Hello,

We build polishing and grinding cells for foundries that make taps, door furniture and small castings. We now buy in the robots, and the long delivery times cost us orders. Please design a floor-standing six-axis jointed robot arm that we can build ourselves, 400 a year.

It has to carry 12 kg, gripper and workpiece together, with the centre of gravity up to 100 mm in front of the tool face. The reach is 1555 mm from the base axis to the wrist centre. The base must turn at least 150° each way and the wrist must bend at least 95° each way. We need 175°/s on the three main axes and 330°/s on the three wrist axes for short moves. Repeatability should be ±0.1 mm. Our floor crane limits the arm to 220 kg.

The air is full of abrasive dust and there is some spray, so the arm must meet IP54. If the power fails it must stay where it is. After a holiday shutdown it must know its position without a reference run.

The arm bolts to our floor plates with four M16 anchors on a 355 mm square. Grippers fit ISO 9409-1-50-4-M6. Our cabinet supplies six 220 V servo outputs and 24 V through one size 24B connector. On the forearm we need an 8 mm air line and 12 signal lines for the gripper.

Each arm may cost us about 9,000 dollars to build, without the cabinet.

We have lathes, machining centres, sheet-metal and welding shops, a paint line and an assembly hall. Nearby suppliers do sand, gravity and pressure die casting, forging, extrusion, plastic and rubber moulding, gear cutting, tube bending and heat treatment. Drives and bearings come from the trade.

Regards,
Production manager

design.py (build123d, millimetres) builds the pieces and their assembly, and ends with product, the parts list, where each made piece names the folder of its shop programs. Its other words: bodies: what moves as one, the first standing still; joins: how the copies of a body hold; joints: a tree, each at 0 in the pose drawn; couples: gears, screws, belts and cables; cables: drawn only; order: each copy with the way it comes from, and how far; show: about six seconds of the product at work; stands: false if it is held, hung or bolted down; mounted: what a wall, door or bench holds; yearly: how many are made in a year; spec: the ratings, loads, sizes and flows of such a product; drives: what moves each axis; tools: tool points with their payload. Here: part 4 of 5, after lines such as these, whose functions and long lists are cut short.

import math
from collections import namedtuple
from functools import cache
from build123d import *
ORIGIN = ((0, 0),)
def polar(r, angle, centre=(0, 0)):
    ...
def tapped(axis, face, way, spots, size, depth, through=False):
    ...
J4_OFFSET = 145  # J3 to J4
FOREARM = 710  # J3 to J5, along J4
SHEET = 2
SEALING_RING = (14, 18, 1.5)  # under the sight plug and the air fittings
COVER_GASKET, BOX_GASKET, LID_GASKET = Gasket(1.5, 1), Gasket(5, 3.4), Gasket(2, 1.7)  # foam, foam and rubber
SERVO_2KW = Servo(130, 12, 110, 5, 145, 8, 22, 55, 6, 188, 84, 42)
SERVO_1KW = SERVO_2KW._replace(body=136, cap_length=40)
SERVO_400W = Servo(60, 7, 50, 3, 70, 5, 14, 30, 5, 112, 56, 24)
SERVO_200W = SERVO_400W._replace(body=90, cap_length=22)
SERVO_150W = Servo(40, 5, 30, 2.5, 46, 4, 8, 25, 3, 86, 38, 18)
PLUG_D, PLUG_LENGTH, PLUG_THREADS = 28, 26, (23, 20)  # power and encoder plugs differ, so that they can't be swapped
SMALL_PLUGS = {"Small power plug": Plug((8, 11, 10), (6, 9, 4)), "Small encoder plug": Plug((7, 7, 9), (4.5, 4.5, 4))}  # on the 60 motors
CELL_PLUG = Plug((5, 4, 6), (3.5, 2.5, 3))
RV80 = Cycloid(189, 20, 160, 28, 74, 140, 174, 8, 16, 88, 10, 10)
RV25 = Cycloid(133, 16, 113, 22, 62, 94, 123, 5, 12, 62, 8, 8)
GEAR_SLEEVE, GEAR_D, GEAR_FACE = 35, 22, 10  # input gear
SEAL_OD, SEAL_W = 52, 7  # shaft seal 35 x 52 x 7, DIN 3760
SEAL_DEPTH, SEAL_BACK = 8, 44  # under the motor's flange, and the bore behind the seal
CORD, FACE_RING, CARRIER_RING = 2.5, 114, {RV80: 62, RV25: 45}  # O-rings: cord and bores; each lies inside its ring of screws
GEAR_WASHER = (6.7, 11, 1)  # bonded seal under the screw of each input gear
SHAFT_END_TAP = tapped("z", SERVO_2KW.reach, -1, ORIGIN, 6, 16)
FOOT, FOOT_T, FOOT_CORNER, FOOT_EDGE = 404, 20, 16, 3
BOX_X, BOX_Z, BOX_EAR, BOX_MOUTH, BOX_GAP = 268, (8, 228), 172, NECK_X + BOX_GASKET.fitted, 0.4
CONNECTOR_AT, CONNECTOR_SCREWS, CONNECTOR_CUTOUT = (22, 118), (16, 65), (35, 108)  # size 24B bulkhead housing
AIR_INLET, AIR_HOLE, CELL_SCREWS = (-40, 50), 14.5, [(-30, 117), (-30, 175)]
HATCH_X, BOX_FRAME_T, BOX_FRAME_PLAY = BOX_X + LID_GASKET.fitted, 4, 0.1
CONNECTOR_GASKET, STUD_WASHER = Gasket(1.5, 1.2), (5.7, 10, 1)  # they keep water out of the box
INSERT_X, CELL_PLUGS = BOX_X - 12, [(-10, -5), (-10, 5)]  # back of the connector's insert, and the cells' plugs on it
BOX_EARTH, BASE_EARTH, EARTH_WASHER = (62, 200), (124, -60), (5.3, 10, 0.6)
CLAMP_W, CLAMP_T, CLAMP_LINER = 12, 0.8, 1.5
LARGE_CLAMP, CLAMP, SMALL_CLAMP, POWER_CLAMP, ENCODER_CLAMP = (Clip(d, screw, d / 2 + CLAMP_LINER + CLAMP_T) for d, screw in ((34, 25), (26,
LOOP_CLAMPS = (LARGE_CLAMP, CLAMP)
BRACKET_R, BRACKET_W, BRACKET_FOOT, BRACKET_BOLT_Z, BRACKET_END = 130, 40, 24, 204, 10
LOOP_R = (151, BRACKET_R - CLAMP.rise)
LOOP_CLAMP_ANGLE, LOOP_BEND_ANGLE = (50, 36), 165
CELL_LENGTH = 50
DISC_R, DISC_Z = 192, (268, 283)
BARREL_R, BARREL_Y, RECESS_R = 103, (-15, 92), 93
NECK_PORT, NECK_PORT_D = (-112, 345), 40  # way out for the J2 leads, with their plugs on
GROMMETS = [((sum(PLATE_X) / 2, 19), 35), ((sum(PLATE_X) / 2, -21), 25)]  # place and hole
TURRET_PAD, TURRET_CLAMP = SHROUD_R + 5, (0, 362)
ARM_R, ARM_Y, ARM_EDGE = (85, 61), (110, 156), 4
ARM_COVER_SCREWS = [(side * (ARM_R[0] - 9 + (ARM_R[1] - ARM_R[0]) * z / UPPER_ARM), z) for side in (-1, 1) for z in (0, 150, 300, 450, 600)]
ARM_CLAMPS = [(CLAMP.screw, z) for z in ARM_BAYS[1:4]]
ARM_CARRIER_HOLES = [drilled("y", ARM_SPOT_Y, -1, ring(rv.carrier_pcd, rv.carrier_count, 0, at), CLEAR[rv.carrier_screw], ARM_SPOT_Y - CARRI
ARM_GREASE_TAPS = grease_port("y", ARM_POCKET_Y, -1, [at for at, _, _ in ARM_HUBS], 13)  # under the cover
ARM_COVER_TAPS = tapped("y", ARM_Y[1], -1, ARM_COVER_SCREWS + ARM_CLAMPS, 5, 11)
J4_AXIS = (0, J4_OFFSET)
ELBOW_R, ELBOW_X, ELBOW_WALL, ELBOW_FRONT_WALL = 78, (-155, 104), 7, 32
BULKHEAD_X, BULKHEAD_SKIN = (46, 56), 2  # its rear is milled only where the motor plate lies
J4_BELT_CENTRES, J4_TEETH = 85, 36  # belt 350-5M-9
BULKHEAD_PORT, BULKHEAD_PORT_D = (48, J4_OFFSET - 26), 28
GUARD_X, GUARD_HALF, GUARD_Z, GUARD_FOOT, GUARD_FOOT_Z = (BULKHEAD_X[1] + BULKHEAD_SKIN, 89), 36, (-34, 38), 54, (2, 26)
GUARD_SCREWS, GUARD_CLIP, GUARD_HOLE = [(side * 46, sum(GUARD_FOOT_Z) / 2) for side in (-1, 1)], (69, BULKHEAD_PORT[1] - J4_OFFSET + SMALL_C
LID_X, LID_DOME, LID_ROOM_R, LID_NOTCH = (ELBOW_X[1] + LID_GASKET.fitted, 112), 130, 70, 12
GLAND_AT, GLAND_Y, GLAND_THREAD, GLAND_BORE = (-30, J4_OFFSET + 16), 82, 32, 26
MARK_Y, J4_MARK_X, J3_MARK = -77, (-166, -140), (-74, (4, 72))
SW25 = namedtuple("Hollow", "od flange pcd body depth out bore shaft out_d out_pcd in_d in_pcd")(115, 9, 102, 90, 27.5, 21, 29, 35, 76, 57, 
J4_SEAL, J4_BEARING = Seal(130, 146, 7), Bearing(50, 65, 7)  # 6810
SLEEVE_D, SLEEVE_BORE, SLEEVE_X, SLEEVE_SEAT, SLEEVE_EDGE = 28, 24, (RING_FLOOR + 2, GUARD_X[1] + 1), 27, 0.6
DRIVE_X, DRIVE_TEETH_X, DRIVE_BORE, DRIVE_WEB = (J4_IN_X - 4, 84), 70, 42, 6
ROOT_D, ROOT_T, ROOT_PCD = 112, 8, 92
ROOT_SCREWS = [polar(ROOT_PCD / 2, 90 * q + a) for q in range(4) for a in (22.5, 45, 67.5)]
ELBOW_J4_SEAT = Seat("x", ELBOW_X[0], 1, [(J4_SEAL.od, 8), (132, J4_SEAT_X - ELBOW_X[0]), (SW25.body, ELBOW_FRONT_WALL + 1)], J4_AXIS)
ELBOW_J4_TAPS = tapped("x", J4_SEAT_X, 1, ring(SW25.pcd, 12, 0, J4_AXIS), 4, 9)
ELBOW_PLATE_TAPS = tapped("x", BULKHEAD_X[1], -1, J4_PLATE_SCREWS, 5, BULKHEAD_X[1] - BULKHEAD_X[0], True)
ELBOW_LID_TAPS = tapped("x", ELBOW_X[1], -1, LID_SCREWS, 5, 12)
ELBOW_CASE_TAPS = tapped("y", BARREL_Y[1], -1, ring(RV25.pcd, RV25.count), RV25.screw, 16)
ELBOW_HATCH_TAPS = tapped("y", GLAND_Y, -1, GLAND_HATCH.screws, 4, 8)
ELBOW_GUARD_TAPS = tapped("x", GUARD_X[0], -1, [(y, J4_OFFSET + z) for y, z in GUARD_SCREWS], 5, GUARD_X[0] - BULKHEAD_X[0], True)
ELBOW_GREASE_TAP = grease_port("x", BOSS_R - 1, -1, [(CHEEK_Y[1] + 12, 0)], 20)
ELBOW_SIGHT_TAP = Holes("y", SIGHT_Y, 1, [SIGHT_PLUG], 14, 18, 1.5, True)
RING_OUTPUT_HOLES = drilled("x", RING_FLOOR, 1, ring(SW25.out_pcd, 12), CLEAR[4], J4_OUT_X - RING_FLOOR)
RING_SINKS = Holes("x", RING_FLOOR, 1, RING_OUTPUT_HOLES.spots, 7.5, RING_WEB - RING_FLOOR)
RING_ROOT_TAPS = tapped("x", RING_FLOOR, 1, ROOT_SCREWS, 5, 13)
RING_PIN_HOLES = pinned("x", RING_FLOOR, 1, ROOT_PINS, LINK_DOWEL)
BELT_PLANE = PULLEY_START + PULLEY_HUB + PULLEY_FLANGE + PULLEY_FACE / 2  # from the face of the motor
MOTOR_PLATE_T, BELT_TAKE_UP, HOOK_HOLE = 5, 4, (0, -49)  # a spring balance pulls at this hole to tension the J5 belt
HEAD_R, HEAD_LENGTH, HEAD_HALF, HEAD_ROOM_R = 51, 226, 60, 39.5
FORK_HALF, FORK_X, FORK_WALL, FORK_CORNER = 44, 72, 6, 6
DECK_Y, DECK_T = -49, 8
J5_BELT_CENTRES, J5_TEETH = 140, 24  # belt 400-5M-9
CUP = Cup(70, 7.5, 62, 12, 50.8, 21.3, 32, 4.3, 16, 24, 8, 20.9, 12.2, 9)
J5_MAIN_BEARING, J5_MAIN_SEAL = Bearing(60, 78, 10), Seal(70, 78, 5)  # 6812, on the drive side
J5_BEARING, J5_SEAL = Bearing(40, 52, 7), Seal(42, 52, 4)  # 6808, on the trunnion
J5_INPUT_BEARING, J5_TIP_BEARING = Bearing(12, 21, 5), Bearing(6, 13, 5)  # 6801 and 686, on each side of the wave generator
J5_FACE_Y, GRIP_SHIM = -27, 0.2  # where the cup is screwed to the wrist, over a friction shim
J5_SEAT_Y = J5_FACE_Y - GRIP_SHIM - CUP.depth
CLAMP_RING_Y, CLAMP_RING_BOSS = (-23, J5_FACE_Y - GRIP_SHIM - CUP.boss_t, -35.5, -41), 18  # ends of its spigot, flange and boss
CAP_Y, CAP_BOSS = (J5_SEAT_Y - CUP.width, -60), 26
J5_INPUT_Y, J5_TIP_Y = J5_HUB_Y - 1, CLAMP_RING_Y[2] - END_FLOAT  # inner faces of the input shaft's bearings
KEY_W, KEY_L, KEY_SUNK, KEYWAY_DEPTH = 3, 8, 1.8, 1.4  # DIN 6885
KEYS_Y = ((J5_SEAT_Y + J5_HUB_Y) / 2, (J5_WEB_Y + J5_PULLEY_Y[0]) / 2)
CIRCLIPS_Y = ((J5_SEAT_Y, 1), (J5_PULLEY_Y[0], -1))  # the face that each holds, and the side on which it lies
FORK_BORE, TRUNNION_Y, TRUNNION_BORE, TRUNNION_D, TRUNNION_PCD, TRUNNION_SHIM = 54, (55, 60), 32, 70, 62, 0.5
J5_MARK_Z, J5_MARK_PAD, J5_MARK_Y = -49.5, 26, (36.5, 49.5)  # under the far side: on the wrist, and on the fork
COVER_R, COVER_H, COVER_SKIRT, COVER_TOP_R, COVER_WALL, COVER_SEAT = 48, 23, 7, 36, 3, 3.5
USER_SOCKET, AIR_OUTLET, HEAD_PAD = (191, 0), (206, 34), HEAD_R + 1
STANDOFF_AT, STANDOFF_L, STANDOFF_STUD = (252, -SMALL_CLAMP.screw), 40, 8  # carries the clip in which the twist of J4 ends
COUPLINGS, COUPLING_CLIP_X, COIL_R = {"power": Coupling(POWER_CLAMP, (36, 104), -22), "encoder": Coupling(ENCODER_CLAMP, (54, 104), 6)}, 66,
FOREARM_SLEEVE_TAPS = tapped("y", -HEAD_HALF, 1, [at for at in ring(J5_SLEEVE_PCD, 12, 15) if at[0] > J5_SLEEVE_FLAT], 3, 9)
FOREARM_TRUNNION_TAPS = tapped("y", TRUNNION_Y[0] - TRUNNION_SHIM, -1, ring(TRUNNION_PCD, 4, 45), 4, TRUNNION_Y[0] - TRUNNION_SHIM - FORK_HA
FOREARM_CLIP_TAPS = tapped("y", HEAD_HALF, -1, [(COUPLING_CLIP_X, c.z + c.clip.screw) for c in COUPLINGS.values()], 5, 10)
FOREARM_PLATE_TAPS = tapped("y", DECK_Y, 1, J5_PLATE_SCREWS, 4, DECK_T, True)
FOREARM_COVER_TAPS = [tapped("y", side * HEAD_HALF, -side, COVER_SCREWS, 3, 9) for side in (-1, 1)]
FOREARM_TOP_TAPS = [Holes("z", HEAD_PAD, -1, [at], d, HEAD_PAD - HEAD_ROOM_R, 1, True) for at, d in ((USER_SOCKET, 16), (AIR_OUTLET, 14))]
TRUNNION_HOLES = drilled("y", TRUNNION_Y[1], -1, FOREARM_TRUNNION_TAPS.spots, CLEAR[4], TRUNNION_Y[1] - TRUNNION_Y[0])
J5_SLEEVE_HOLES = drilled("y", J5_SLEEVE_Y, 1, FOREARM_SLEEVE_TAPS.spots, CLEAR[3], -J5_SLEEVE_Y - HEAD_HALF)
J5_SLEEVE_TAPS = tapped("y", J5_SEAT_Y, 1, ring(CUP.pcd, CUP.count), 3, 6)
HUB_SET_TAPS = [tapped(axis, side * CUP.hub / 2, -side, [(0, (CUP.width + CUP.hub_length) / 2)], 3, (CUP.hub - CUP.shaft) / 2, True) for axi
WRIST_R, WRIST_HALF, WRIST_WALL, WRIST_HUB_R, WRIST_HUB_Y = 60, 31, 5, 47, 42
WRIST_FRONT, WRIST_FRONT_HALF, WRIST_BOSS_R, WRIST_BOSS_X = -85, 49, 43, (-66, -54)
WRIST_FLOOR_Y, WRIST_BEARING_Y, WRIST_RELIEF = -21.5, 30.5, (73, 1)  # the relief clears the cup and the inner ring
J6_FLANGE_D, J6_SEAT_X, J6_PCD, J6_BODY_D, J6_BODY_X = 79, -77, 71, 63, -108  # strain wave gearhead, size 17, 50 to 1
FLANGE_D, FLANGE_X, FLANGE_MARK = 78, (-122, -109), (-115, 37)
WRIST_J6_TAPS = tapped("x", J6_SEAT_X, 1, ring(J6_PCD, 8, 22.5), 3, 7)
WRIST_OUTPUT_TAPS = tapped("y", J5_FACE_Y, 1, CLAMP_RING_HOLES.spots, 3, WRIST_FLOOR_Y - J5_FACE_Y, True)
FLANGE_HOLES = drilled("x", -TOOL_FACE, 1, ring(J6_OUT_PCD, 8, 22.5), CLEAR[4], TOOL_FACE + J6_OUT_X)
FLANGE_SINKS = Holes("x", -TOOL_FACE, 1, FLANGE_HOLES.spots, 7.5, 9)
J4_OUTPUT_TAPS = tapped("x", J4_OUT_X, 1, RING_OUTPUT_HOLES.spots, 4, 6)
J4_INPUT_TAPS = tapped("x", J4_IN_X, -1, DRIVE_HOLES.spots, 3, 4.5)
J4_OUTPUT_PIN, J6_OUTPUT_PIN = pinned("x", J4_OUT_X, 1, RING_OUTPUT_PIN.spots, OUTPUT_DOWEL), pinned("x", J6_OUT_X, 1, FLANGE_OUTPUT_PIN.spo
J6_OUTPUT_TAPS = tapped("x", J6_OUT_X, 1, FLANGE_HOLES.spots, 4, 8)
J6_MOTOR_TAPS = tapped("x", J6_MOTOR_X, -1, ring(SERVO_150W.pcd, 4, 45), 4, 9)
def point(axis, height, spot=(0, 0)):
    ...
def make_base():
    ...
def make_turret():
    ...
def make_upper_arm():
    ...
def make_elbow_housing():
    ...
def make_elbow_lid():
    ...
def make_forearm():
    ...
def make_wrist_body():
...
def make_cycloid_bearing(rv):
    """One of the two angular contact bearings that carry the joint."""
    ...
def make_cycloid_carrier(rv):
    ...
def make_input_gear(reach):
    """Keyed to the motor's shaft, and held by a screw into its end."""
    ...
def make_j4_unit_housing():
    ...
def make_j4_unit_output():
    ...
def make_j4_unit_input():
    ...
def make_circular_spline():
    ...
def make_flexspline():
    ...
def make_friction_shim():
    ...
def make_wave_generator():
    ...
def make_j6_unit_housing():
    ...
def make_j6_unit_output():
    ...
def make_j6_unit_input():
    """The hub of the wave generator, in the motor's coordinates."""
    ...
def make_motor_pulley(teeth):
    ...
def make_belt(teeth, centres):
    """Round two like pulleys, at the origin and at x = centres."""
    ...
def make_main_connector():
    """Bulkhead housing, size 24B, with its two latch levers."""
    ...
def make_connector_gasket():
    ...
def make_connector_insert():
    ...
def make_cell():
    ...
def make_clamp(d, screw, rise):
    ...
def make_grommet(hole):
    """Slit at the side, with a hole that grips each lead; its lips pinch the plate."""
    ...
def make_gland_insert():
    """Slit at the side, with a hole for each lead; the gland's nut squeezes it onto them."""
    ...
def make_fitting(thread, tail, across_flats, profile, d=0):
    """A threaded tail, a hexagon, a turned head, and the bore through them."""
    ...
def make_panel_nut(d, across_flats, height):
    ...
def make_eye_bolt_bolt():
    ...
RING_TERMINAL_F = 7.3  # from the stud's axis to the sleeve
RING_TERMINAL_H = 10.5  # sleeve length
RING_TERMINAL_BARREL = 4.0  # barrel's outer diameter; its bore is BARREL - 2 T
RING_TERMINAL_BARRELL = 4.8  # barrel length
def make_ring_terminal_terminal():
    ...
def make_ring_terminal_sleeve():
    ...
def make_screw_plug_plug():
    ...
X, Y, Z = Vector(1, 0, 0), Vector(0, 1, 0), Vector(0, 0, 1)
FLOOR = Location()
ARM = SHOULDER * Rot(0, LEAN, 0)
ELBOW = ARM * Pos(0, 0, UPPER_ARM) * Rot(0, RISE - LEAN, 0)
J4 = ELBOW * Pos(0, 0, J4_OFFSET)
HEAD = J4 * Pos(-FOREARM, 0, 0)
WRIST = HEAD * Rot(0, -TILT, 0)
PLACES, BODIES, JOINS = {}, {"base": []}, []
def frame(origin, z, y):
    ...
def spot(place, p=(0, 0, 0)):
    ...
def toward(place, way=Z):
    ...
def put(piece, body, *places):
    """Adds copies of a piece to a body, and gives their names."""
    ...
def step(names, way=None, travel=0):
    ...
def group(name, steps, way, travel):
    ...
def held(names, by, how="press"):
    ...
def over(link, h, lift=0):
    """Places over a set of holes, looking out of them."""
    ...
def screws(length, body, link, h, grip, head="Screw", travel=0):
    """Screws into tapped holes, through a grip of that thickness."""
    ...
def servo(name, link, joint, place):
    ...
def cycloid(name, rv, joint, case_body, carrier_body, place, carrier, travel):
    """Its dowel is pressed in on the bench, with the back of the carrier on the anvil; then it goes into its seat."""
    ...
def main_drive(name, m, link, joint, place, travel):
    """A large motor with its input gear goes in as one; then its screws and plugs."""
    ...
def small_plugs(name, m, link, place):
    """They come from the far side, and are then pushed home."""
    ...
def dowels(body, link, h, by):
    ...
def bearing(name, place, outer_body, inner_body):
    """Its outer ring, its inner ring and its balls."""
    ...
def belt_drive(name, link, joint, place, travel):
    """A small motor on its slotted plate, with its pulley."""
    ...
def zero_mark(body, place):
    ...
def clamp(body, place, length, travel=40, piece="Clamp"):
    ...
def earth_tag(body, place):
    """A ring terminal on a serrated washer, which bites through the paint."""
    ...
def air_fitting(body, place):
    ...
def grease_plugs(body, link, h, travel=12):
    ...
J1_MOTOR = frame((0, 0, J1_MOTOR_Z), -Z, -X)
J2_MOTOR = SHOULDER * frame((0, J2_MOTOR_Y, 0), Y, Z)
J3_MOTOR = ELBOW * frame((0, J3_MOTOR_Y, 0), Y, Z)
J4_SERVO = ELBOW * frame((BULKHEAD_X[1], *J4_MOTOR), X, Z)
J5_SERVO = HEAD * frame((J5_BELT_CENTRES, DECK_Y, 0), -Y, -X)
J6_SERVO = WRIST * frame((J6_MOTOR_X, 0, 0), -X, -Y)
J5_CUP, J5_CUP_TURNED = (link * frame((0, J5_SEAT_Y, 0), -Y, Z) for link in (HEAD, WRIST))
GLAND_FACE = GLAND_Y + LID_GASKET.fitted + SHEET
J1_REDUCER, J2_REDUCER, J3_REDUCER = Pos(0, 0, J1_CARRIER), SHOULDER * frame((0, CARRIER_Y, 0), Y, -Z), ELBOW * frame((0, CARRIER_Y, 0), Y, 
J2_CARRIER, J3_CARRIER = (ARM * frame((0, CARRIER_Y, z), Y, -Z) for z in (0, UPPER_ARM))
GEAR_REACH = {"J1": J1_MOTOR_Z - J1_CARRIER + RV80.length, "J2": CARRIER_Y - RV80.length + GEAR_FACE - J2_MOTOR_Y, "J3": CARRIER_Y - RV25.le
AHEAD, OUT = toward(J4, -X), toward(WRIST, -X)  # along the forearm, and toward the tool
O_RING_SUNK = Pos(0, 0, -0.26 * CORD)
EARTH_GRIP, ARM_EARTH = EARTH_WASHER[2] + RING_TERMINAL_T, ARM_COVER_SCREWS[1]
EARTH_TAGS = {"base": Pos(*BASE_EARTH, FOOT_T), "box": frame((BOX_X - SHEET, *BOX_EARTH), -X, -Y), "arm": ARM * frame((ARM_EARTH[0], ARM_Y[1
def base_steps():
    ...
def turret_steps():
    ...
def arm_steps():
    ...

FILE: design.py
def elbow_steps():
    outer, inner, balls = bearing("J4 bearing", J4 * frame((BULKHEAD_X[1], 0, 0), -X, Z), "elbow", "J4 input")
    bench = [step(put("Elbow housing", "elbow", ELBOW)), grease_plugs("elbow", ELBOW, ELBOW_GREASE_TAP),
             *cycloid("Elbow reducer", RV25, "J3", "elbow", "upper arm", J3_REDUCER, J3_CARRIER, 50), screws(30, "elbow", ELBOW, ELBOW_CASE_TAPS, RV25.flange),
             step(put(f"O-ring {CARRIER_RING[RV25]}", "upper arm", J3_REDUCER * O_RING_SUNK), Y, 20),
             *zero_mark("elbow", ELBOW * frame((*J3_MARK[1], J3_MARK[0]), -Z, Y))]
    shaft = [step(put("J4 drive pulley", "J4 input", J4)), step(held(inner, "J4 drive pulley-1") + held(outer, "Elbow housing-1") + balls, AHEAD, 180), step(put("Snap ring", "J4 input", J4), AHEAD, 175)]
    ring_parts = [step(put("J4 ring", "forearm", J4)), dowels("forearm", J4, J4_OUTPUT_PIN._replace(way=-1), "J4 ring-1"),
                  step(held(put("Cable sleeve", "forearm", J4), "J4 ring-1", "glue"), -AHEAD, 30), dowels("forearm", J4, RING_PIN_HOLES, "J4 ring-1")]
    guard = [step(put("Belt guard", "elbow", J4)), step(held(put("Clinch nut M5", "elbow", J4 * frame((GUARD_CLIP[0], GUARD_HALF - SHEET, GUARD_CLIP[1]), -Y, Z)), "Belt guard-1"), -Y, 5),
             step(held(put("Guard bush", "elbow", J4 * frame((GUARD_X[1], 0, 0), X, Z)), "Belt guard-1", "snap"), -AHEAD, 8),
             *clamp("elbow", J4 * frame((GUARD_CLIP[0], GUARD_HALF, GUARD_CLIP[1]), Y, X), 6, 10, "Small clamp")]
    gland = ELBOW * frame((GLAND_AT[0], GLAND_FACE, GLAND_AT[1]), Y, Z)
    gland_parts = [step(put("Gland plate", "elbow", ELBOW * frame((0, GLAND_FACE, 0), -Y, Z))), step(put("Harness gland", "elbow", gland) + put("Gland insert", "elbow", gland), Y, 14),
                   step(put("Gland nut", "elbow", gland * frame((0, 0, -SHEET), -Z, Y)), -Y, 12)]
    steps = [*group("elbow", bench, -Y, 60), screws(35, "upper arm", J3_CARRIER, carrier_taps(RV25), ARM_CARRIER_HOLES[1].depth),
             grease_plugs("upper arm", ARM, ARM_GREASE_TAPS, 25), step(put("Arm cover", "upper arm", ARM * frame((0, ARM_Y[1] + SHEET, 0), -Y, Z)), Y, 10),
             screws(10, "upper arm", ARM, ARM_COVER_TAPS._replace(spots=[at for at in ARM_COVER_SCREWS if at != ARM_EARTH]), SHEET, "Button screw"),
             *earth_tag("upper arm", EARTH_TAGS["arm"]), screws(12, "upper arm", ARM, ARM_COVER_TAPS._replace(spots=[ARM_EARTH]), SHEET + EARTH_GRIP, "Button screw")]
    for x, z in ARM_CLAMPS:
        steps += clamp("upper arm", ARM * frame((x, ARM_Y[1] + SHEET, z), Y, -Z), 12)
    return [*steps, step(held(put("Input seal", "elbow", J3_MOTOR * Pos(0, 0, SEAL_DEPTH)), "Elbow housing-1"), -Y, 80),
            *main_drive("1 kW motor", SERVO_1KW, "elbow", "J3", J3_MOTOR, 170),
            step(put("J4 reducer housing", "elbow", J4) + put("J4 reducer output", "forearm", J4) + put("J4 reducer input", "J4 input", J4), AHEAD, 60), screws(16, "elbow", ELBOW, ELBOW_J4_TAPS, SW25.flange),
            step(held(put("J4 seal", "elbow", J4 * frame((ELBOW_X[0] + ELBOW_J4_SEAT.steps[0][1] - J4_SEAL.w, 0, 0), X, Z)), "Elbow housing-1"), AHEAD, 30),
            *group("drive pulley", shaft, -AHEAD, 230), screws(10, "J4 input", J4, J4_INPUT_TAPS, DRIVE_WEB),
            *belt_drive("400 W motor", "elbow", "J4", J4_SERVO, 200), step(put("J4 belt", "elbow", J4 * frame((BULKHEAD_X[1] + BELT_PLANE, 0, 0), X, -Y)), -AHEAD, 40),
            screws(14, "elbow", ELBOW, ELBOW_PLATE_TAPS, MOTOR_PLATE_T),
            *group("J4 ring", ring_parts, AHEAD, 275), screws(12, "forearm", J4, J4_OUTPUT_TAPS, RING_OUTPUT_HOLES.depth - RING_SINKS.depth, travel=20),
            *group("belt guard", guard, -AHEAD, 50), screws(12, "elbow", ELBOW, ELBOW_GUARD_TAPS, SHEET, "Button screw"), *small_plugs("400 W motor", SERVO_400W, "elbow", J4_SERVO),
            step(put("Gland gasket", "elbow", ELBOW * frame((0, GLAND_Y + LID_GASKET.free, 0), -Y, Z)), Y, 10), *group("gland", gland_parts, Y, 14),
            screws(10, "elbow", ELBOW, ELBOW_HATCH_TAPS, GLAND_FACE - GLAND_Y, "Button screw"),
            step(put("Sealing ring", "elbow", *over(ELBOW, ELBOW_SIGHT_TAP)), -Y, 5), step(put("Sight plug", "elbow", *over(ELBOW, ELBOW_SIGHT_TAP, SEALING_RING[2])), -Y, 14),
            *zero_mark("forearm", J4 * frame((J4_MARK_X[0], MARK_Y, 0), -Y, X)), *zero_mark("elbow", J4 * frame((J4_MARK_X[1], MARK_Y, 0), -Y, X))]


def j5_steps(mark):
    """The wrist goes into the fork with its bearings and seals in it; the sleeve and the trunnion then slide into them, on low-strength retaining compound."""
    up, wrist = toward(HEAD), [step(put("Wrist body", "wrist", WRIST)), *mark]
    for name, seal, size, y, side, journal in (("J5 main bearing", "J5 main seal", J5_MAIN_SEAL, J5_FACE_Y, -1, "J5 sleeve-1"), ("J5 bearing", "J5 seal", J5_SEAL, WRIST_BEARING_Y, 1, "J5 trunnion-1")):
        outer, inner, balls = bearing(name, HEAD * frame((0, y, 0), Y * side, Z), "wrist", "forearm")
        wrist += [step(held(outer, "Wrist body-1") + held(inner, journal, "glue") + balls, Y * side, 20),
                  step(held(put(seal, "wrist", HEAD * frame((0, side * WRIST_HUB_Y, 0), Y * -side, Z)), "Wrist body-1"), Y * side, 2 * size.w)]
    keys = [put("Key", "J5 input", HEAD * Pos(0, y, CUP.shaft / 2 - KEY_SUNK)) for y in KEYS_Y]
    circlips = [put("Circlip", "J5 input", HEAD * frame((0, y, 0), Y * side, Z)) for y, side in CIRCLIPS_Y]
    shaft = [step(put("J5 input shaft", "J5 input", HEAD)), step(keys[0], up, 5), step(put("J5 wave generator", "J5 input", J5_CUP), Y, 28), step(circlips[0], Y, 15)]
    for place in (over(J5_CUP, h, -1)[0] for h in HUB_SET_TAPS):
        shaft.append(step(put("Hub screw", "J5 input", place), toward(place), 8))
    for name, y, body, way in (("J5 tip bearing", J5_TIP_Y, "wrist", Y), ("J5 input bearing", J5_INPUT_Y, "forearm", -Y)):  # pressed onto the shaft; the outer rings are a push fit
        outer, inner, balls = bearing(name, HEAD * frame((0, y, 0), -Y, Z), body, "J5 input")
        shaft.append(step(outer + held(inner, "J5 input shaft-1") + balls, way, 22))
    return [*group("wrist", wrist, AHEAD, 130), step(put("J5 sleeve", "forearm", HEAD), -Y, 40), screws(10, "forearm", HEAD, FOREARM_SLEEVE_TAPS, J5_SLEEVE_HOLES.depth),
            step(put("Trunnion shim", "forearm", HEAD * frame((0, TRUNNION_Y[0], 0), -Y, Z)), Y, 10), step(put("J5 trunnion", "forearm", HEAD), Y, 40),
            screws(16, "forearm", HEAD, FOREARM_TRUNNION_TAPS, TRUNNION_HOLES.depth + TRUNNION_SHIM, "Button screw"),
            step(put("Friction shim", "wrist", WRIST * frame((0, J5_FACE_Y, 0), -Y, Z)), -Y, 40), step(put("J5 flexspline", "wrist", J5_CUP_TURNED), -Y, 40),
            step(put("J5 clamp ring", "wrist", WRIST), -Y, 45), screws(14, "wrist", WRIST, WRIST_OUTPUT_TAPS, J5_FACE_Y - CLAMP_RING_Y[2], travel=45),
            step(put("J5 circular spline", "forearm", J5_CUP), -Y, 20), *group("J5 input", shaft, -Y, 32),
            step(put("J5 input cap", "forearm", HEAD), -Y, 28), screws(16, "forearm", HEAD, J5_SLEEVE_TAPS, J5_SEAT_Y - CAP_Y[1]),
            step(keys[1], up, 5), step(put("J5 pulley", "J5 input", HEAD), -Y, 18), step(circlips[1], -Y, 5),
            *belt_drive("200 W motor", "forearm", "J5", J5_SERVO, 135), step(put("J5 belt", "forearm", HEAD * frame((0, DECK_Y - BELT_PLANE, 0), -Y, Z)), -Y, 20),
            screws(12, "forearm", HEAD, FOREARM_PLATE_TAPS, MOTOR_PLATE_T, travel=30), *small_plugs("200 W motor", SERVO_200W, "forearm", J5_SERVO)]

def wrist_steps():
    j6 = [step(put("J6 reducer housing", "wrist", WRIST) + put("J6 reducer output", "flange", WRIST) + put("J6 reducer input", "J6 rotor", J6_SERVO)),
          step(servo("150 W motor", "wrist", "J6", J6_SERVO), -OUT, 30), screws(12, "wrist", WRIST, J6_MOTOR_TAPS, SERVO_150W.flange)]
    flange = [step(put("Tool flange", "flange", WRIST)), dowels("flange", WRIST, J6_OUTPUT_PIN._replace(way=-1), "Tool flange-1")]
    socket, outlet = (over(HEAD, h)[0] for h in FOREARM_TOP_TAPS)
    root = [{"put": screws(20, "forearm", J4, RING_ROOT_TAPS._replace(spots=ROOT_SCREWS[3 * q:3 * q + 3]), ROOT_T)["put"], "path": [AHEAD * 32, toward(J4, (0, *polar(80, 45 + 90 * q)))]} for q in range(4)]
    standoff = HEAD * frame((STANDOFF_AT[0], DECK_Y + DECK_T, STANDOFF_AT[1]), Y, -X)
    marks = [link * frame((0, y, J5_MARK_Z), -Z, Y) for link, y in zip((WRIST, HEAD), J5_MARK_Y)]
    steps = [step(put("Forearm", "forearm", HEAD), AHEAD, 20), *root, *zero_mark("forearm", marks[1]), *j5_steps(zero_mark("wrist", marks[0])),
             *group("J6 drive", j6, OUT, 140), screws(14, "wrist", WRIST, WRIST_J6_TAPS, J6_SEAT_X - WRIST_FRONT),
             *group("tool flange", flange, OUT, 10), screws(16, "flange", WRIST, J6_OUTPUT_TAPS, FLANGE_HOLES.depth - FLANGE_SINKS.depth),
             *zero_mark("flange", WRIST * frame((FLANGE_MARK[0], 0, FLANGE_MARK[1]), Z, X)), step(put("User socket", "forearm", socket), toward(HEAD), 16), *air_fitting("forearm", outlet),
             step(put("Standoff", "forearm", standoff), Y, 110), *clamp("forearm", standoff * Pos(0, 0, STANDOFF_L), 10, 65, "Small clamp")]
    for (kind, c), at in zip(COUPLINGS.items(), FOREARM_CLIP_TAPS.spots):
        place = HEAD * frame((at[0], HEAD_HALF, at[1]), Y, X)
        clip = put(f"J6 {kind} clamp", "forearm", place)
        steps += [*group(f"J6 {kind} coupling", [step(clip), step(held(put(f"J6 {kind} coupling", "forearm", HEAD), clip[0], "clamp"), AHEAD, 50)], Y, 25),
                  screws(10, "forearm", place, tapped("z", 0, -1, ORIGIN, 5, 0), 2 * CLAMP_T, "Button screw")]
    return steps


def cover_steps():
    """After the harness is drawn in and the belts are tensioned."""
    steps = [step(put("Lid gasket", "elbow", ELBOW * frame((ELBOW_X[1], 0, 0), X, Z)), -AHEAD, 10), step(put("Elbow lid", "elbow", ELBOW), -AHEAD, 10),
             screws(16, "elbow", ELBOW, ELBOW_LID_TAPS, LID_X[1] - ELBOW_X[1])]
    for side, h in zip((-1, 1), FOREARM_COVER_TAPS):
        rim = HEAD * frame((0, side * HEAD_HALF, 0), Y * side, Z * -side)
        steps += [step(put("Cover gasket", "forearm", rim), Y * side, 30), step(put("Wrist cover", "forearm", rim * Pos(0, 0, COVER_GASKET.fitted)), Y * side, 30), screws(12, "forearm", HEAD, h, COVER_GASKET.fitted + COVER_SEAT)]
    return steps


# Liquid gasket goes under the cable plate, the turret hub, the forearm's root, the trunnion, the sleeve, clamp ring and cap of J5, and the J6 reducer
ORDER = base_steps() + turret_steps() + arm_steps() + elbow_steps() + wrist_steps() + cover_steps()


# ================================================================ the harness
# A way is a list of stations: body, place, heading. The leads of a bundle lie round its way, each at its own angle.
POWER, SIGNAL, AIR, EARTH = "black rubber", "dark grey rubber", "blue plastic", "green plastic"
LEADS = {"J1 power": (8, POWER, 0), "J1 encoder": (6, SIGNAL, 90), "J2 power": (8, POWER, 180), "J2 encoder": (6, SIGNAL, 270),
         "J3 power": (8, POWER, 92), "J3 encoder": (6, SIGNAL, 42), "J4 power": (6, POWER, 0), "J4 encoder": (5, SIGNAL, 321), "user": (6, SIGNAL, 142),
         "J5 power": (5, POWER, 181), "J5 encoder": (5, SIGNAL, 216), "J6 power": (5, POWER, 251), "J6 encoder": (5, SIGNAL, 286), "air": (8, AIR, 0), "earth": (3, EARTH, 233.5)}
ARM_BUNDLE_R, TURRET_BUNDLE_R, OWN_R = 8.5, 5.2, {"air": 0, "earth": 11.4}
SPREAD = 1.3  # a bundle opens out by this in its grommet
IN_GLAND = {name: 97 + 360 * k / 7 for k, name in enumerate(("user", "J5 power", "J5 encoder", "J6 power", "J6 encoder", "J4 encoder", "J4 power"))}
IN_SLEEVE, SLEEVE_BUNDLE_R = {name: 56 + 72 * k for k, name in enumerate(list(IN_GLAND)[:5])}, 7
FLOOR_RUN, ARM_RUN = [FOOT_T + clip.rise for clip in LOOP_CLAMPS], ARM_Y[1] + SHEET + CLAMP.rise
LOOP_Z = (DISC_Z[0] - LARGE_CLAMP.rise, BRACKET_BOLT_Z + CLAMP.screw)


def way(body, link, *stations):
    return [(body, spot(link, at), toward(link, heading).normalized()) for at, heading in stations]


def circling(r, angle, z, sense=1):
    return (*polar(r, angle), z), (*polar(1, angle + 90 * sense), 0)


def rolling_loop(k):
    """Lies on the floor of the base, turns up, and runs back under the turret; it rolls round the pedestal as J1 turns."""
    r, low, top, start = LOOP_R[k], FLOOR_RUN[k], LOOP_Z[k], LOOP_CLAMP_ANGLE[k]
    rise = (top - low) / 2
    apex = (*polar(r, LOOP_BEND_ANGLE + math.degrees(rise / r)), low + rise), Z
    return (way("base", FLOOR, *[circling(r, a, low) for a in (start, 100, LOOP_BEND_ANGLE)], apex)
            + way("turret", FLOOR, *[circling(r, a, top, -1) for a in (LOOP_BEND_ANGLE, 100, start)]))


def laid(bundle, r, angle):
    """One lead of a bundle; it keeps its side through the bends."""
    stations, (_, _, before), side = [], bundle[0], Vector(0, *polar(r, angle))
    for body, at, heading in bundle:
        side -= (before + heading) * (side.dot(heading) / (1 + before.dot(heading)))
        stations.append((body, at + side, heading))
        before = heading
    return stations


def plug_in(body, motor, m, which):
    """The last station of a motor's power lead (0) or encoder lead (1); it enters a small plug from the side."""
    socket = Vector(servo_sockets(m)[which])
    if m.side == SERVO_400W.side:
        half, _, height = list(SMALL_PLUGS.values())[which].body
        return way(body, motor, (socket + (half, -height / 2, 0), -X))
    return way(body, motor, (socket - Y * PLUG_LENGTH * (m.side == SERVO_2KW.side), Y))


def flying_lead(which):
    """From its coupling, once round the trunnion and down through it to the J6 motor."""
    c, r, y, z = list(COUPLINGS.values())[which], COIL_R, HEAD_HALF + 6.5 + 5.5 * which, 10 * which - 5
    return (way("forearm", HEAD, ((c.x[0], HEAD_HALF + c.clip.rise, c.z), -X), ((0, y, -r), -X), ((-r, y, 0), Z))
            + way("wrist", HEAD, ((-4, y, r - 2), X), ((19, y, 13 + z / 2), (0, 0, -1)), ((10, y - 7, z - 4), (-1, -0.9, -0.15)), ((0, FORK_HALF - 4, z), -Y)) + plug_in("wrist", J6_SERVO, SERVO_150W, which))


def tag_in(body, tag):
    """The last two stations of an earth lead: it runs straight into its terminal's barrel."""
    z = EARTH_WASHER[2] + RING_TERMINAL_BARREL / 2
    return way(body, tag, ((RING_TERMINAL_F + RING_TERMINAL_H + 8, 0, z), -X), ((RING_TERMINAL_F + RING_TERMINAL_BARRELL - 0.8, 0, z), -X))


def leads_through(piece):
    """The diameter and the place of each lead that passes through a grommet or a gland."""
    inward = PLACES[piece][0].inverse()
    stations = [(cable["d"], spot(inward, at)) for cable in CABLES for _, at, _ in cable["through"]]
    return [(d, (p.X, p.Y)) for d, p in stations if abs(p.Z) < 10 and math.hypot(p.X, p.Y) < 16]


def harness():
    (wide, _), (narrow, _) = GROMMETS
    (gx, gz), (py, pz), clamp_z, bend = GLAND_AT, BULKHEAD_PORT, TURRET_CLAMP[1] - CLAMP.screw, DRIVE_X[1] + 2
    to_turret = (way("base", FLOOR, ((INSERT_X, CONNECTOR_AT[0] - 4, CONNECTOR_AT[1] + 20), -X), ((176, 6, 104), (-1, -0.2, -1)), ((120, 22, 44), (-0.6, 0.6, -0.5))) + rolling_loop(1)
                 + way("turret", FLOOR, ((124, 24, LOOP_Z[1] - 16), (0.5, -0.87, -0.1)), ((*narrow, 246), Z), ((*narrow, DISC_Z[1] + 6), Z)))
    to_arm = (way("base", FLOOR, ((INSERT_X, CONNECTOR_AT[0] + 2, CONNECTOR_AT[1] - 26), -X), ((160, 42, 50), (-1, 0.5, -0.5))) + rolling_loop(0)
              + way("turret", FLOOR, ((138, 62, LOOP_Z[0] - 16), (0.4, -0.92, 0)), ((*wide, DISC_Z[0]), Z), ((*wide, DISC_Z[1] + 6), Z), ((126, 66, clamp_z), (-0.6, 0.8, 0)),
                    ((12, TURRET_PAD + CLAMP.rise, clamp_z), -X), ((-12, TURRET_PAD + CLAMP.rise, clamp_z), -X), ((-110, ARM_RUN + 2, 390), (-1, 0.25, 0.9)))
              + way("upper arm", ARM, ((-8, ARM_RUN + 10, 0), (-0.5, 0, 1)), *[((0, ARM_RUN, z), Z) for _, z in ARM_CLAMPS])
              + way("elbow", ELBOW, ((-8, ARM_RUN + 10, 10), (-0.15, 0, 1)), ((-24, ARM_RUN + 4, gz - 52), (-0.15, -0.1, 1))))
    through_gland, clip_y = way("elbow", ELBOW, ((gx, 128, gz), -Y), ((gx, GLAND_FACE - 8, gz), -Y)), DECK_Y + DECK_T + STANDOFF_L + SMALL_CLAMP.rise
    to_head = (way("elbow", ELBOW, ((gx + 30, py, gz - 16), (1, -0.1, -0.75)), ((BULKHEAD_X[0] + 2, py, pz), X), ((bend, py, pz), X), ((bend + 27, py / 2, (pz + J4_OFFSET) / 2), (0, -py, J4_OFFSET - pz)), ((bend, *J4_AXIS), -X))
               + way("forearm", HEAD, ((FOREARM + SLEEVE_X[0], 0, 0), -X), ((HEAD_LENGTH + 130, 0, 0), -X), *[((STANDOFF_AT[0] + k * CLAMP_W / 2, clip_y, 0), -X) for k in (1, -1)]))
    ways, in_grommets = {}, [station for station in to_turret + to_arm if (station[1].X, station[1].Y) in (wide, narrow)]
    for name, (_, _, angle) in LEADS.items():
        joint, k = name[:2], name.endswith("encoder")
        if joint in ("J1", "J2"):
            bundle, r = to_turret, TURRET_BUNDLE_R
        else:
            bundle, r = to_arm + through_gland * (joint != "J3") + to_head * (joint not in ("J3", "J4")), OWN_R.get(name, ARM_BUNDLE_R)
        lays = zip(bundle, laid(bundle, r, angle), laid(bundle, SPREAD * r, angle), laid(bundle, r, IN_GLAND.get(name, angle)), laid(bundle, min(r, SLEEVE_BUNDLE_R), IN_SLEEVE.get(name, angle)))
        ways[name] = [spread if station in in_grommets else even if station in through_gland else slim if station in to_head else close for station, close, spread, even, slim in lays]
        if joint == "J1":
            ways[name] += way("turret", FLOOR, ((148, -12, 370), (0, 0.15, 1)) if not k else ((134, -24, 420), (-0.2, 0.1, 1))) + plug_in("turret", J1_MOTOR, SERVO_2KW, k)
        elif joint == "J2":
            z, (x, _) = 8 * k, NECK_PORT
            ways[name] += way("turret", FLOOR, ((126, 10, 322 + z), (-0.2, 1, 0)), circling(120, 45, 300 + z), circling(122, 90, 298 + z), ((-66, 128, 318 + z), (-1, 0, 0.6)), ((x, BARREL_Y[1] - 4, NECK_PORT[1] - 4 + z), (-0.25, -1, 0)),
                              ((-134, 0, 352 + z), (-0.15, -1, 0.1)), ((-178, -114, 356), (-0.45, -1, 0)) if not k else ((-170, -176, 376), (-0.4, -1, 0.2))) + plug_in("turret", J2_MOTOR, SERVO_2KW, k)
        elif joint == "J3":
            z = 8 * k
            ways[name] += way("elbow", ELBOW, ((-6, 128, gz - 10 + z), (0.5, -1, 0.1)), ((50, 94, 124 + z), (1, -0.15, -0.5)), ((104, 56, 56 + z), (0.1, -1, -0.7)), ((94 + z, -36, 10), (-0.25, -1, -0.6)),
                              *([((66, -100, -108), (-0.1, -0.2, -1)), ((32, -108, -146), (-1, -0.15, 0))] if not k else [((62, -150, -82), (-0.3, -0.5, -1)), ((26, -176, -110), (-1, -0.6, 0))])) + plug_in("elbow", J3_MOTOR, SERVO_1KW, k)
        elif joint == "J4":
            ways[name] += plug_in("elbow", J4_SERVO, SERVO_400W, k)
        elif joint == "J5":
            ways[name] += way("forearm", HEAD, ((195, 13 + 8 * k, 27 - 3 * k), (-1, 0.5 * k, 0))) + plug_in("forearm", J5_SERVO, SERVO_200W, k)
        elif joint == "J6":
            c = list(COUPLINGS.values())[k]
            ways[name] += way("forearm", HEAD, ((214, 40, c.z / 2 - 8), (-1, 1.1, -0.1)), ((168, HEAD_HALF + 10, c.z), -X), ((c.x[1], HEAD_HALF + c.clip.rise, c.z), -X))
    ways["user"] += way("forearm", HEAD, ((USER_SOCKET[0] + 22, 1, 14), (-1, -0.1, 0.3)), ((*USER_SOCKET, HEAD_PAD - 14), Z))
    ways["air"] = (way("base", FLOOR, ((BOX_X + SEALING_RING[2] - 18, *AIR_INLET), -X), ((196, -4, 56), (-0.6, 1, 0))) + ways["air"][1:]
                   + way("forearm", HEAD, ((*AIR_OUTLET, HEAD_PAD + SEALING_RING[2] - 18), Z)))
    on_axis = [body for body, _, _ in to_arm].index("upper arm")
    ways["earth"] = ways["earth"][:on_axis + 1] + tag_in("upper arm", EARTH_TAGS["arm"])
    cables = [{"d": d, "finish": finish, "through": ways[name]} for name, (d, finish, _) in LEADS.items()]
    cables += [{"d": LEADS[f"J6 {kind}"][0], "finish": LEADS[f"J6 {kind}"][1], "through": flying_lead(k)} for k, kind in enumerate(COUPLINGS)]
    cables += [{"d": clip.d, "finish": "black plastic", "through": rolling_loop(k)} for k, clip in enumerate(LOOP_CLAMPS)]  # slit conduits, stiff enough to be pushed round
    y, z = CONNECTOR_AT
    for tag, stations in (("base", [((INSERT_X, y - 10, z + 44), -X), ((196, -34, 130), (-0.5, -0.4, -1))]), ("box", [((INSERT_X, y + 10, z + 26), -X), ((236, y + 26, z + 26), Y)])):
        cables.append({"d": 3, "finish": EARTH, "through": way("base", FLOOR, *stations) + tag_in("base", EARTH_TAGS[tag])})
    for k, (y, z) in enumerate(CELL_SCREWS):  # plus and minus of each cell, with slack to take the hatch off
        for side, finish in ((1, "red plastic"), (-1, "black plastic")):
            x, across, end = HATCH_X - CLAMP.rise, y - CLAMP.screw, z + side * CELL_LENGTH / 2
            pin = (INSERT_X - CELL_PLUG.body[2], CONNECTOR_AT[0] + CELL_PLUGS[k][0], CONNECTOR_AT[1] + CELL_PLUGS[k][1] + 2 * side)
            slack = ((x - 7, across + 4 * side, end + 5 * side), -X), ((176, -36, (end + pin[2]) / 2), (0, 1, (pin[2] - end) / 90)), ((226, -4, pin[2]), (1, 0.7, 0))
            cables.append({"d": 1.5, "finish": finish, "through": way("base", FLOOR, ((x, across + 4 * side, end), Z * side), *slack, (pin, X))})
    return cables


CABLES = harness()


def placed(name, piece):
    return [place * piece for place in PLACES[name]]


if __name__ == "__main__":
    assembly = Compound(children=[
        *placed("Connector box", make_connector_box()),  # Connector box
        *placed("Clinch nut M4", make_clinch_nut(4)),  # Clinch nut M4
        *placed("Box frame", make_box_frame()),  # Box frame
        *placed("Connector gasket", make_connector_gasket()),  # Connector gasket
        *placed("Main connector", make_main_connector()),  # Main connector
        *placed("Connector insert", make_connector_insert()),  # Connector insert
        *placed("Lock nut M4", make_lock_nut(4, 7, 3.2, 5)),  # Lock nut M4
        *placed("Sealing ring", make_washer(*SEALING_RING)),  # Sealing ring
        *placed("Air fitting", make_fitting(14, 18, 17, [(7, 5), (7, 14), (6, 14), (6, 17)], 8)),  # Air fitting
        *placed("Panel nut", make_panel_nut(14, 17, 4)),  # Panel nut
        *placed("Stud washer", make_washer(*STUD_WASHER)),  # Stud washer
        *placed("Earth washer", make_washer(*EARTH_WASHER)),  # Earth washer
        *placed("Earth terminal", make_ring_terminal_terminal()),  # Earth terminal
        *placed("Earth sleeve", make_ring_terminal_sleeve()),  # Earth sleeve
        *placed("Lock nut M5", make_lock_nut(5, 8, 4.7, 6.2)),  # Lock nut M5
        *placed("Clamp", make_clamp(*CLAMP)),  # Clamp
        *placed("Backup cell", make_cell()),  # Backup cell
        *placed("Small plug", make_small_plug(CELL_PLUG)),  # Small plug
        *placed("Base", make_base()),  # Base
        *placed("Grease plug", make_grub(10, 8, 5)),  # Grease plug
        *placed("Foot clip", make_foot_clip()),  # Foot clip
        *placed("Large clamp", make_clamp(*LARGE_CLAMP)),  # Large clamp
        *placed("Small clamp", make_clamp(*SMALL_CLAMP)),  # Small clamp
        *placed("Box gasket", make_box_gasket()),  # Box gasket
        *placed("Box strip", make_box_strip()),  # Box strip
        *placed("Hatch gasket", make_hatch_gasket()),  # Hatch gasket
        *placed("Cell hatch", make_cell_hatch()),  # Cell hatch
        *placed("Felt seal", make_felt_seal()),  # Felt seal
        *placed("Main reducer case", make_cycloid_case(RV80)),  # Main reducer case
        *placed("Main reducer carrier", make_cycloid_carrier(RV80)),  # Main reducer carrier
        *placed("Main reducer O-ring", make_o_ring(RV80.body - 4)),  # Main reducer O-ring
        *placed("Main reducer bearing", make_cycloid_bearing(RV80)),  # Main reducer bearing
        *placed("O-ring 62", make_o_ring(62)),  # O-ring 62
        *placed("Turret hub", make_turret_hub()),  # Turret hub
        *placed("Duct plug", make_grub(8, 8, 4)),  # Duct plug
        *placed("Turret", make_turret()),  # Turret
        *placed("Input seal", make_shaft_seal(GEAR_SLEEVE, SEAL_OD, SEAL_W)),  # Input seal
        *placed("Loop bracket", make_loop_bracket()),  # Loop bracket
        *placed("Grommet 35", make_grommet(35)),  # Grommet 35
        *placed("Grommet 25", make_grommet(25)),  # Grommet 25
        *placed("Cable plate", make_cable_plate()),  # Cable plate
        *placed("2 kW motor frame", make_servo_frame(SERVO_2KW)),  # 2 kW motor frame
        *placed("2 kW motor stator", make_servo_stator(SERVO_2KW)),  # 2 kW motor stator
        *placed("2 kW motor bearings", make_servo_bearings(SERVO_2KW)),  # 2 kW motor bearings
        *placed("2 kW motor brake", make_servo_brake(SERVO_2KW)),  # 2 kW motor brake
        *placed("2 kW motor cap", make_servo_cap(SERVO_2KW)),  # 2 kW motor cap
        *placed("2 kW motor encoder", make_servo_encoder(SERVO_2KW)),  # 2 kW motor encoder
        *placed("2 kW motor rotor", make_servo_rotor(SERVO_2KW)),  # 2 kW motor rotor
        *placed("O-ring 114", make_o_ring(114)),  # O-ring 114
        *placed("J1 input gear", make_input_gear(GEAR_REACH["J1"])),  # J1 input gear
        *placed("Gear washer", make_washer(*GEAR_WASHER)),  # Gear washer
        *placed("Motor plug", make_motor_plug(PLUG_THREADS[0])),  # Motor plug
        *placed("Encoder plug", make_motor_plug(PLUG_THREADS[1])),  # Encoder plug
        *placed("Eye bolt", make_eye_bolt_bolt()),  # Eye bolt
        *placed("J2 input gear", make_input_gear(GEAR_REACH["J2"])),  # J2 input gear
        *placed("Shoulder stop", make_shoulder_stop()),  # Shoulder stop
        *placed("Upper arm", make_upper_arm()),  # Upper arm
        *placed("Elbow stop", make_elbow_stop()),  # Elbow stop
        *placed("Stop pad", make_stop_pad()),  # Stop pad
        *placed("Zero mark", make_zero_mark()),  # Zero mark
        *placed("Elbow housing", make_elbow_housing()),  # Elbow housing
        *placed("Elbow reducer case", make_cycloid_case(RV25)),  # Elbow reducer case
        *placed("Elbow reducer carrier", make_cycloid_carrier(RV25)),  # Elbow reducer carrier
        *placed("Elbow reducer O-ring", make_o_ring(RV25.body - 4)),  # Elbow reducer O-ring
        *placed("Elbow reducer bearing", make_cycloid_bearing(RV25)),  # Elbow reducer bearing
        *placed("O-ring 45", make_o_ring(45)),  # O-ring 45
        *placed("J4 drive pulley", make_j4_drive_pulley()),  # J4 drive pulley
        *placed("J4 bearing inner ring", make_bearing_ring(J4_BEARING, outer=False)),  # J4 bearing inner ring
        *placed("J4 bearing outer ring", make_bearing_ring(J4_BEARING, outer=True)),  # J4 bearing outer ring
        *placed("J4 bearing balls", make_bearing_balls(J4_BEARING)),  # J4 bearing balls
        *placed("Snap ring", make_snap_ring()),  # Snap ring
        *placed("J4 ring", make_j4_ring()),  # J4 ring
        *placed("Cable sleeve", make_cable_sleeve()),  # Cable sleeve
        *placed("Dowel", make_dowel(6)),  # Dowel
        *placed("Dowel 4", make_dowel(4)),  # Dowel 4
        *placed("Dowel 8", make_dowel(8)),  # Dowel 8
        *placed("Arm cover", make_arm_cover()),  # Arm cover
        *placed("1 kW motor frame", make_servo_frame(SERVO_1KW)),  # 1 kW motor frame
        *placed("1 kW motor stator", make_servo_stator(SERVO_1KW)),  # 1 kW motor stator
        *placed("1 kW motor bearings", make_servo_bearings(SERVO_1KW)),  # 1 kW motor bearings
        *placed("1 kW motor brake", make_servo_brake(SERVO_1KW)),  # 1 kW motor brake
        *placed("1 kW motor cap", make_servo_cap(SERVO_1KW)),  # 1 kW motor cap
        *placed("1 kW motor encoder", make_servo_encoder(SERVO_1KW)),  # 1 kW motor encoder
        *placed("1 kW motor rotor", make_servo_rotor(SERVO_1KW)),  # 1 kW motor rotor
        *placed("J3 input gear", make_input_gear(GEAR_REACH["J3"])),  # J3 input gear
        *placed("J4 reducer housing", make_j4_unit_housing()),  # J4 reducer housing
        *placed("J4 reducer output", make_j4_unit_output()),  # J4 reducer output
        *placed("J4 reducer input", make_j4_unit_input()),  # J4 reducer input
        *placed("J4 seal", make_shaft_seal(*J4_SEAL)),  # J4 seal
        *placed("J4 motor plate", make_j4_motor_plate()),  # J4 motor plate
        *placed("400 W motor frame", make_servo_frame(SERVO_400W)),  # 400 W motor frame
        *placed("400 W motor stator", make_servo_stator(SERVO_400W)),  # 400 W motor stator
        *placed("400 W motor bearings", make_servo_bearings(SERVO_400W)),  # 400 W motor bearings
        *placed("400 W motor brake", make_servo_brake(SERVO_400W)),  # 400 W motor brake
        *placed("400 W motor cap", make_servo_cap(SERVO_400W)),  # 400 W motor cap
        *placed("400 W motor encoder", make_servo_encoder(SERVO_400W)),  # 400 W motor encoder
        *placed("400 W motor rotor", make_servo_rotor(SERVO_400W)),  # 400 W motor rotor
        *placed("J4 motor pulley", make_motor_pulley(J4_TEETH)),  # J4 motor pulley
        *placed("Set screw", make_grub(4, 5, 2)),  # Set screw
        *placed("J4 belt", make_belt(J4_TEETH, J4_BELT_CENTRES)),  # J4 belt
        *placed("Belt guard", make_belt_guard()),  # Belt guard
        *placed("Clinch nut M5", make_clinch_nut(5)),  # Clinch nut M5
        *placed("Guard bush", make_guard_bush()),  # Guard bush
        *placed("Small power plug", make_small_plug(SMALL_PLUGS["Small power plug"])),  # Small power plug
        *placed("Small encoder plug", make_small_plug(SMALL_PLUGS["Small encoder plug"])),  # Small encoder plug
        *placed("Gland gasket", make_gland_gasket()),  # Gland gasket
        *placed("Gland plate", make_gland_plate()),  # Gland plate
        *placed("Gland nut", make_panel_nut(GLAND_THREAD, 41, 6)),  # Gland nut
        *placed("Harness gland", make_fitting(GLAND_THREAD, 10, 40, [(19, 6), (19, 12), (17, 15)], GLAND_BORE)),  # Harness gland
        *placed("Gland insert", make_gland_insert()),  # Gland insert
        *placed("Sight plug", make_screw_plug_plug()),  # Sight plug
        *placed("J6 reducer housing", make_j6_unit_housing()),  # J6 reducer housing
        *placed("J6 reducer output", make_j6_unit_output()),  # J6 reducer output
        *placed("J6 reducer input", make_j6_unit_input()),  # J6 reducer input
        *placed("150 W motor frame", make_servo_frame(SERVO_150W)),  # 150 W motor frame
        *placed("150 W motor stator", make_servo_stator(SERVO_150W)),  # 150 W motor stator
        *placed("150 W motor bearings", make_servo_bearings(SERVO_150W)),  # 150 W motor bearings
        *placed("150 W motor brake", make_servo_brake(SERVO_150W)),  # 150 W motor brake
        *placed("150 W motor cap", make_servo_cap(SERVO_150W)),  # 150 W motor cap
        *placed("150 W motor encoder", make_servo_encoder(SERVO_150W)),  # 150 W motor encoder
        *placed("150 W motor rotor", make_servo_rotor(SERVO_150W)),  # 150 W motor rotor
        *placed("Forearm", make_forearm()),  # Forearm

        *placed("Wrist body", make_wrist_body()),  # Wrist body
        *placed("J5 main bearing outer ring", make_bearing_ring(J5_MAIN_BEARING, outer=True)),  # J5 main bearing outer ring
        *placed("J5 main bearing balls", make_bearing_balls(J5_MAIN_BEARING)),  # J5 main bearing balls
        *placed("J5 main bearing inner ring", make_bearing_ring(J5_MAIN_BEARING, outer=False)),  # J5 main bearing inner ring
        *placed("J5 input bearing outer ring", make_bearing_ring(J5_INPUT_BEARING, outer=True)),  # J5 input bearing outer ring
        *placed("J5 input bearing balls", make_bearing_balls(J5_INPUT_BEARING)),  # J5 input bearing balls
        *placed("J5 input bearing inner ring", make_bearing_ring(J5_INPUT_BEARING, outer=False)),  # J5 input bearing inner ring
        *placed("J5 tip bearing outer ring", make_bearing_ring(J5_TIP_BEARING, outer=True)),  # J5 tip bearing outer ring
        *placed("J5 tip bearing balls", make_bearing_balls(J5_TIP_BEARING)),  # J5 tip bearing balls
        *placed("J5 tip bearing inner ring", make_bearing_ring(J5_TIP_BEARING, outer=False)),  # J5 tip bearing inner ring
        *placed("J5 main seal", make_shaft_seal(*J5_MAIN_SEAL)),  # J5 main seal
        *placed("J5 seal", make_shaft_seal(*J5_SEAL)),  # J5 seal
        *placed("J5 sleeve", make_j5_sleeve()),  # J5 sleeve
        *placed("Trunnion shim", make_trunnion_shim()),  # Trunnion shim
        *placed("Friction shim", make_friction_shim()),  # Friction shim
        *placed("J5 flexspline", make_flexspline()),  # J5 flexspline
        *placed("J5 clamp ring", make_j5_clamp_ring()),  # J5 clamp ring
        *placed("J5 circular spline", make_circular_spline()),  # J5 circular spline
        *placed("J5 input shaft", make_j5_input_shaft()),  # J5 input shaft
        *placed("Key", make_key()),  # Key
        *placed("J5 wave generator", make_wave_generator()),  # J5 wave generator
        *placed("Circlip", make_circlip()),  # Circlip
        *placed("Hub screw", make_grub(3, 5, 1.5)),  # Hub screw
        *placed("J5 input cap", make_j5_input_cap()),  # J5 input cap
        *placed("J5 bearing outer ring", make_bearing_ring(J5_BEARING, outer=True)),  # J5 bearing outer ring
        *placed("J5 bearing balls", make_bearing_balls(J5_BEARING)),  # J5 bearing balls
        *placed("J5 bearing inner ring", make_bearing_ring(J5_BEARING, outer=False)),  # J5 bearing inner ring
        *placed("J5 trunnion", make_j5_trunnion()),  # J5 trunnion
        *placed("J5 pulley", make_j5_pulley()),  # J5 pulley
        *placed("J5 motor plate", make_j5_motor_plate()),  # J5 motor plate
        *placed("200 W motor frame", make_servo_frame(SERVO_200W)),  # 200 W motor frame
        *placed("200 W motor stator", make_servo_stator(SERVO_200W)),  # 200 W motor stator
        *placed("200 W motor bearings", make_servo_bearings(SERVO_200W)),  # 200 W motor bearings
        *placed("200 W motor brake", make_servo_brake(SERVO_200W)),  # 200 W motor brake
        *placed("200 W motor cap", make_servo_cap(SERVO_200W)),  # 200 W motor cap
        *placed("200 W motor encoder", make_servo_encoder(SERVO_200W)),  # 200 W motor encoder
        *placed("200 W motor rotor", make_servo_rotor(SERVO_200W)),  # 200 W motor rotor
        *placed("J5 motor pulley", make_motor_pulley(J5_TEETH)),  # J5 motor pulley
        *placed("J5 belt", make_belt(J5_TEETH, J5_BELT_CENTRES)),  # J5 belt
        *placed("Tool flange", make_tool_flange()),  # Tool flange
        *placed("User socket", make_fitting(16, 14, 18, [(8, 4), (8, 11), (11, 11), (11, 20)])),  # User socket
        *placed("Standoff", make_standoff()),  # Standoff
        *placed("J6 power clamp", make_clamp(*POWER_CLAMP)),  # J6 power clamp
        *placed("J6 power coupling", make_coupling(COUPLINGS["power"])),  # J6 power coupling
        *placed("J6 encoder clamp", make_clamp(*ENCODER_CLAMP)),  # J6 encoder clamp
        *placed("J6 encoder coupling", make_coupling(COUPLINGS["encoder"])),  # J6 encoder coupling
        *placed("Lid gasket", make_lid_gasket()),  # Lid gasket
        *placed("Elbow lid", make_elbow_lid()),  # Elbow lid
        *placed("Cover gasket", make_cover_gasket()),  # Cover gasket
        *placed("Wrist cover", make_wrist_cover()),  # Wrist cover
        *placed("Screw M3x10", make_cap_screw(3, 10)),  # Screw M3x10
        *placed("Screw M3x12", make_cap_screw(3, 12)),  # Screw M3x12
        *placed("Screw M3x14", make_cap_screw(3, 14)),  # Screw M3x14
        *placed("Screw M3x16", make_cap_screw(3, 16)),  # Screw M3x16
        *placed("Screw M4x12", make_cap_screw(4, 12)),  # Screw M4x12
        *placed("Screw M4x14", make_cap_screw(4, 14)),  # Screw M4x14
        *placed("Screw M4x16", make_cap_screw(4, 16)),  # Screw M4x16
        *placed("Screw M5x12", make_cap_screw(5, 12)),  # Screw M5x12
        *placed("Screw M5x14", make_cap_screw(5, 14)),  # Screw M5x14
        *placed("Screw M5x16", make_cap_screw(5, 16)),  # Screw M5x16
        *placed("Screw M5x20", make_cap_screw(5, 20)),  # Screw M5x20
        *placed("Screw M5x30", make_cap_screw(5, 30)),  # Screw M5x30
        *placed("Screw M6x30", make_cap_screw(6, 30)),  # Screw M6x30
        *placed("Screw M6x60", make_cap_screw(6, 60)),  # Screw M6x60
        *placed("Screw M6x65", make_cap_screw(6, 65)),  # Screw M6x65
        *placed("Screw M8x25", make_cap_screw(8, 25)),  # Screw M8x25
        *placed("Screw M8x30", make_cap_screw(8, 30)),  # Screw M8x30
        *placed("Screw M8x35", make_cap_screw(8, 35)),  # Screw M8x35
        *placed("Screw M8x50", make_cap_screw(8, 50)),  # Screw M8x50
        *placed("Screw M10x35", make_cap_screw(10, 35)),  # Screw M10x35
        *placed("Button screw M3x6", make_button_screw(3, 6)),  # Button screw M3x6
        *placed("Button screw M4x8", make_button_screw(4, 8)),  # Button screw M4x8
        *placed("Button screw M4x10", make_button_screw(4, 10)),  # Button screw M4x10
        *placed("Button screw M4x16", make_button_screw(4, 16)),  # Button screw M4x16
        *placed("Button screw M5x6", make_button_screw(5, 6)),  # Button screw M5x6
        *placed("Button screw M5x8", make_button_screw(5, 8)),  # Button screw M5x8
        *placed("Button screw M5x10", make_button_screw(5, 10)),  # Button screw M5x10
        *placed("Button screw M5x12", make_button_screw(5, 12)),  # Button screw M5x12
        *placed("Button screw M6x10", make_button_screw(6, 10)),  # Button screw M6x10
    ])


# ================================================================ the product
def made(name, material, finish, **more):
    return {name: {"folder": name.lower().replace(" ", "_"), "material": material, "finish": finish, **more}}


def bought(what, material, finish, grams, *threads, **more):
    return {"bought": what, "material": material, "finish": finish, "grams": grams, **({"threads": [t for some in threads for t in some]} if threads else {}), **more}


def threads(h):
    return [{"male": False, "d": h.d, "pitch": h.pitch, "from": point(h.axis, h.face, at), "to": point(h.axis, h.face + h.way * h.depth, at)} for at in h.spots]


def thread(d, pitch, start, end, male=True):
    return [{"male": male, "d": d, "pitch": pitch, "from": start, "to": end}]


def tail(d, pitch, length):
    return thread(d, pitch, (0, 0, 0), (0, 0, -length))


def servo_pieces(name, m, torque, grams):
    what = f"AC servo motor {m.side} mm, {name.removesuffix(' motor')}, {torque} N m, 3000 rpm (5000 at most), 220 V, with 24 V brake and 17 bit absolute encoder" + ", on flying leads" * (m == SERVO_150W)
    large = m.side == SERVO_2KW.side
    power, encoder = ([thread(d, 1, at, Vector(at) - Y * 10)] if large else [] for at, d in zip(servo_sockets(m), PLUG_THREADS))
    return {f"{name} frame": bought(what, "aluminium", "black paint", round(0.28 * grams), *power), f"{name} stator": bought(what, "steel laminations, copper", "copper", round(0.34 * grams)),
            f"{name} rotor": bought(what, "steel", "bright steel", round(0.2 * grams), *([threads(SHAFT_END_TAP)] if large else [])),
            f"{name} bearings": bought(what, "bearing steel", "ground steel", round(0.03 * grams)), f"{name} brake": bought(what, "steel", "zinc steel", round(0.12 * grams)),
            f"{name} cap": bought(what, "aluminium", "black paint", round(0.025 * grams), *encoder), f"{name} encoder": bought(what, "FR4", "green plastic", round(0.005 * grams))}


def cycloid_pieces(name, rv, what, grams, joints):
    return {f"{name} case": bought(what, "alloy steel", WHITE, round(0.34 * grams)), f"{name} carrier": bought(what, "alloy steel", "grey steel", round(0.56 * grams), threads(carrier_taps(rv))),
            f"{name} bearing": bought(what, "bearing steel", "ground steel", round(0.05 * grams)), f"{name} O-ring": bought(what, "rubber NBR", "black rubber", 3),
            **{f"{joint} input gear": bought(what, "case-hardened steel", "bright steel", 280) for joint in joints}}


def bearing_pieces(name, size, grams):
    what = f"thin section bearing {size.d} x {size.od} x {size.w}, radial, sealed"
    return {f"{name} {part}": bought(what, "bearing steel", "ground steel", round(share * grams, 1)) for part, share in (("outer ring", 0.46), ("inner ring", 0.4), ("balls", 0.14))}


def hinge(name, on, moves, place, axis, limits=None, pose=0):
    return {"name": name, "type": "hinge", "on": on, "moves": moves, "at": place.position, "axis": toward(place, axis), **({"range": [v - pose for v in limits]} if limits else {})}
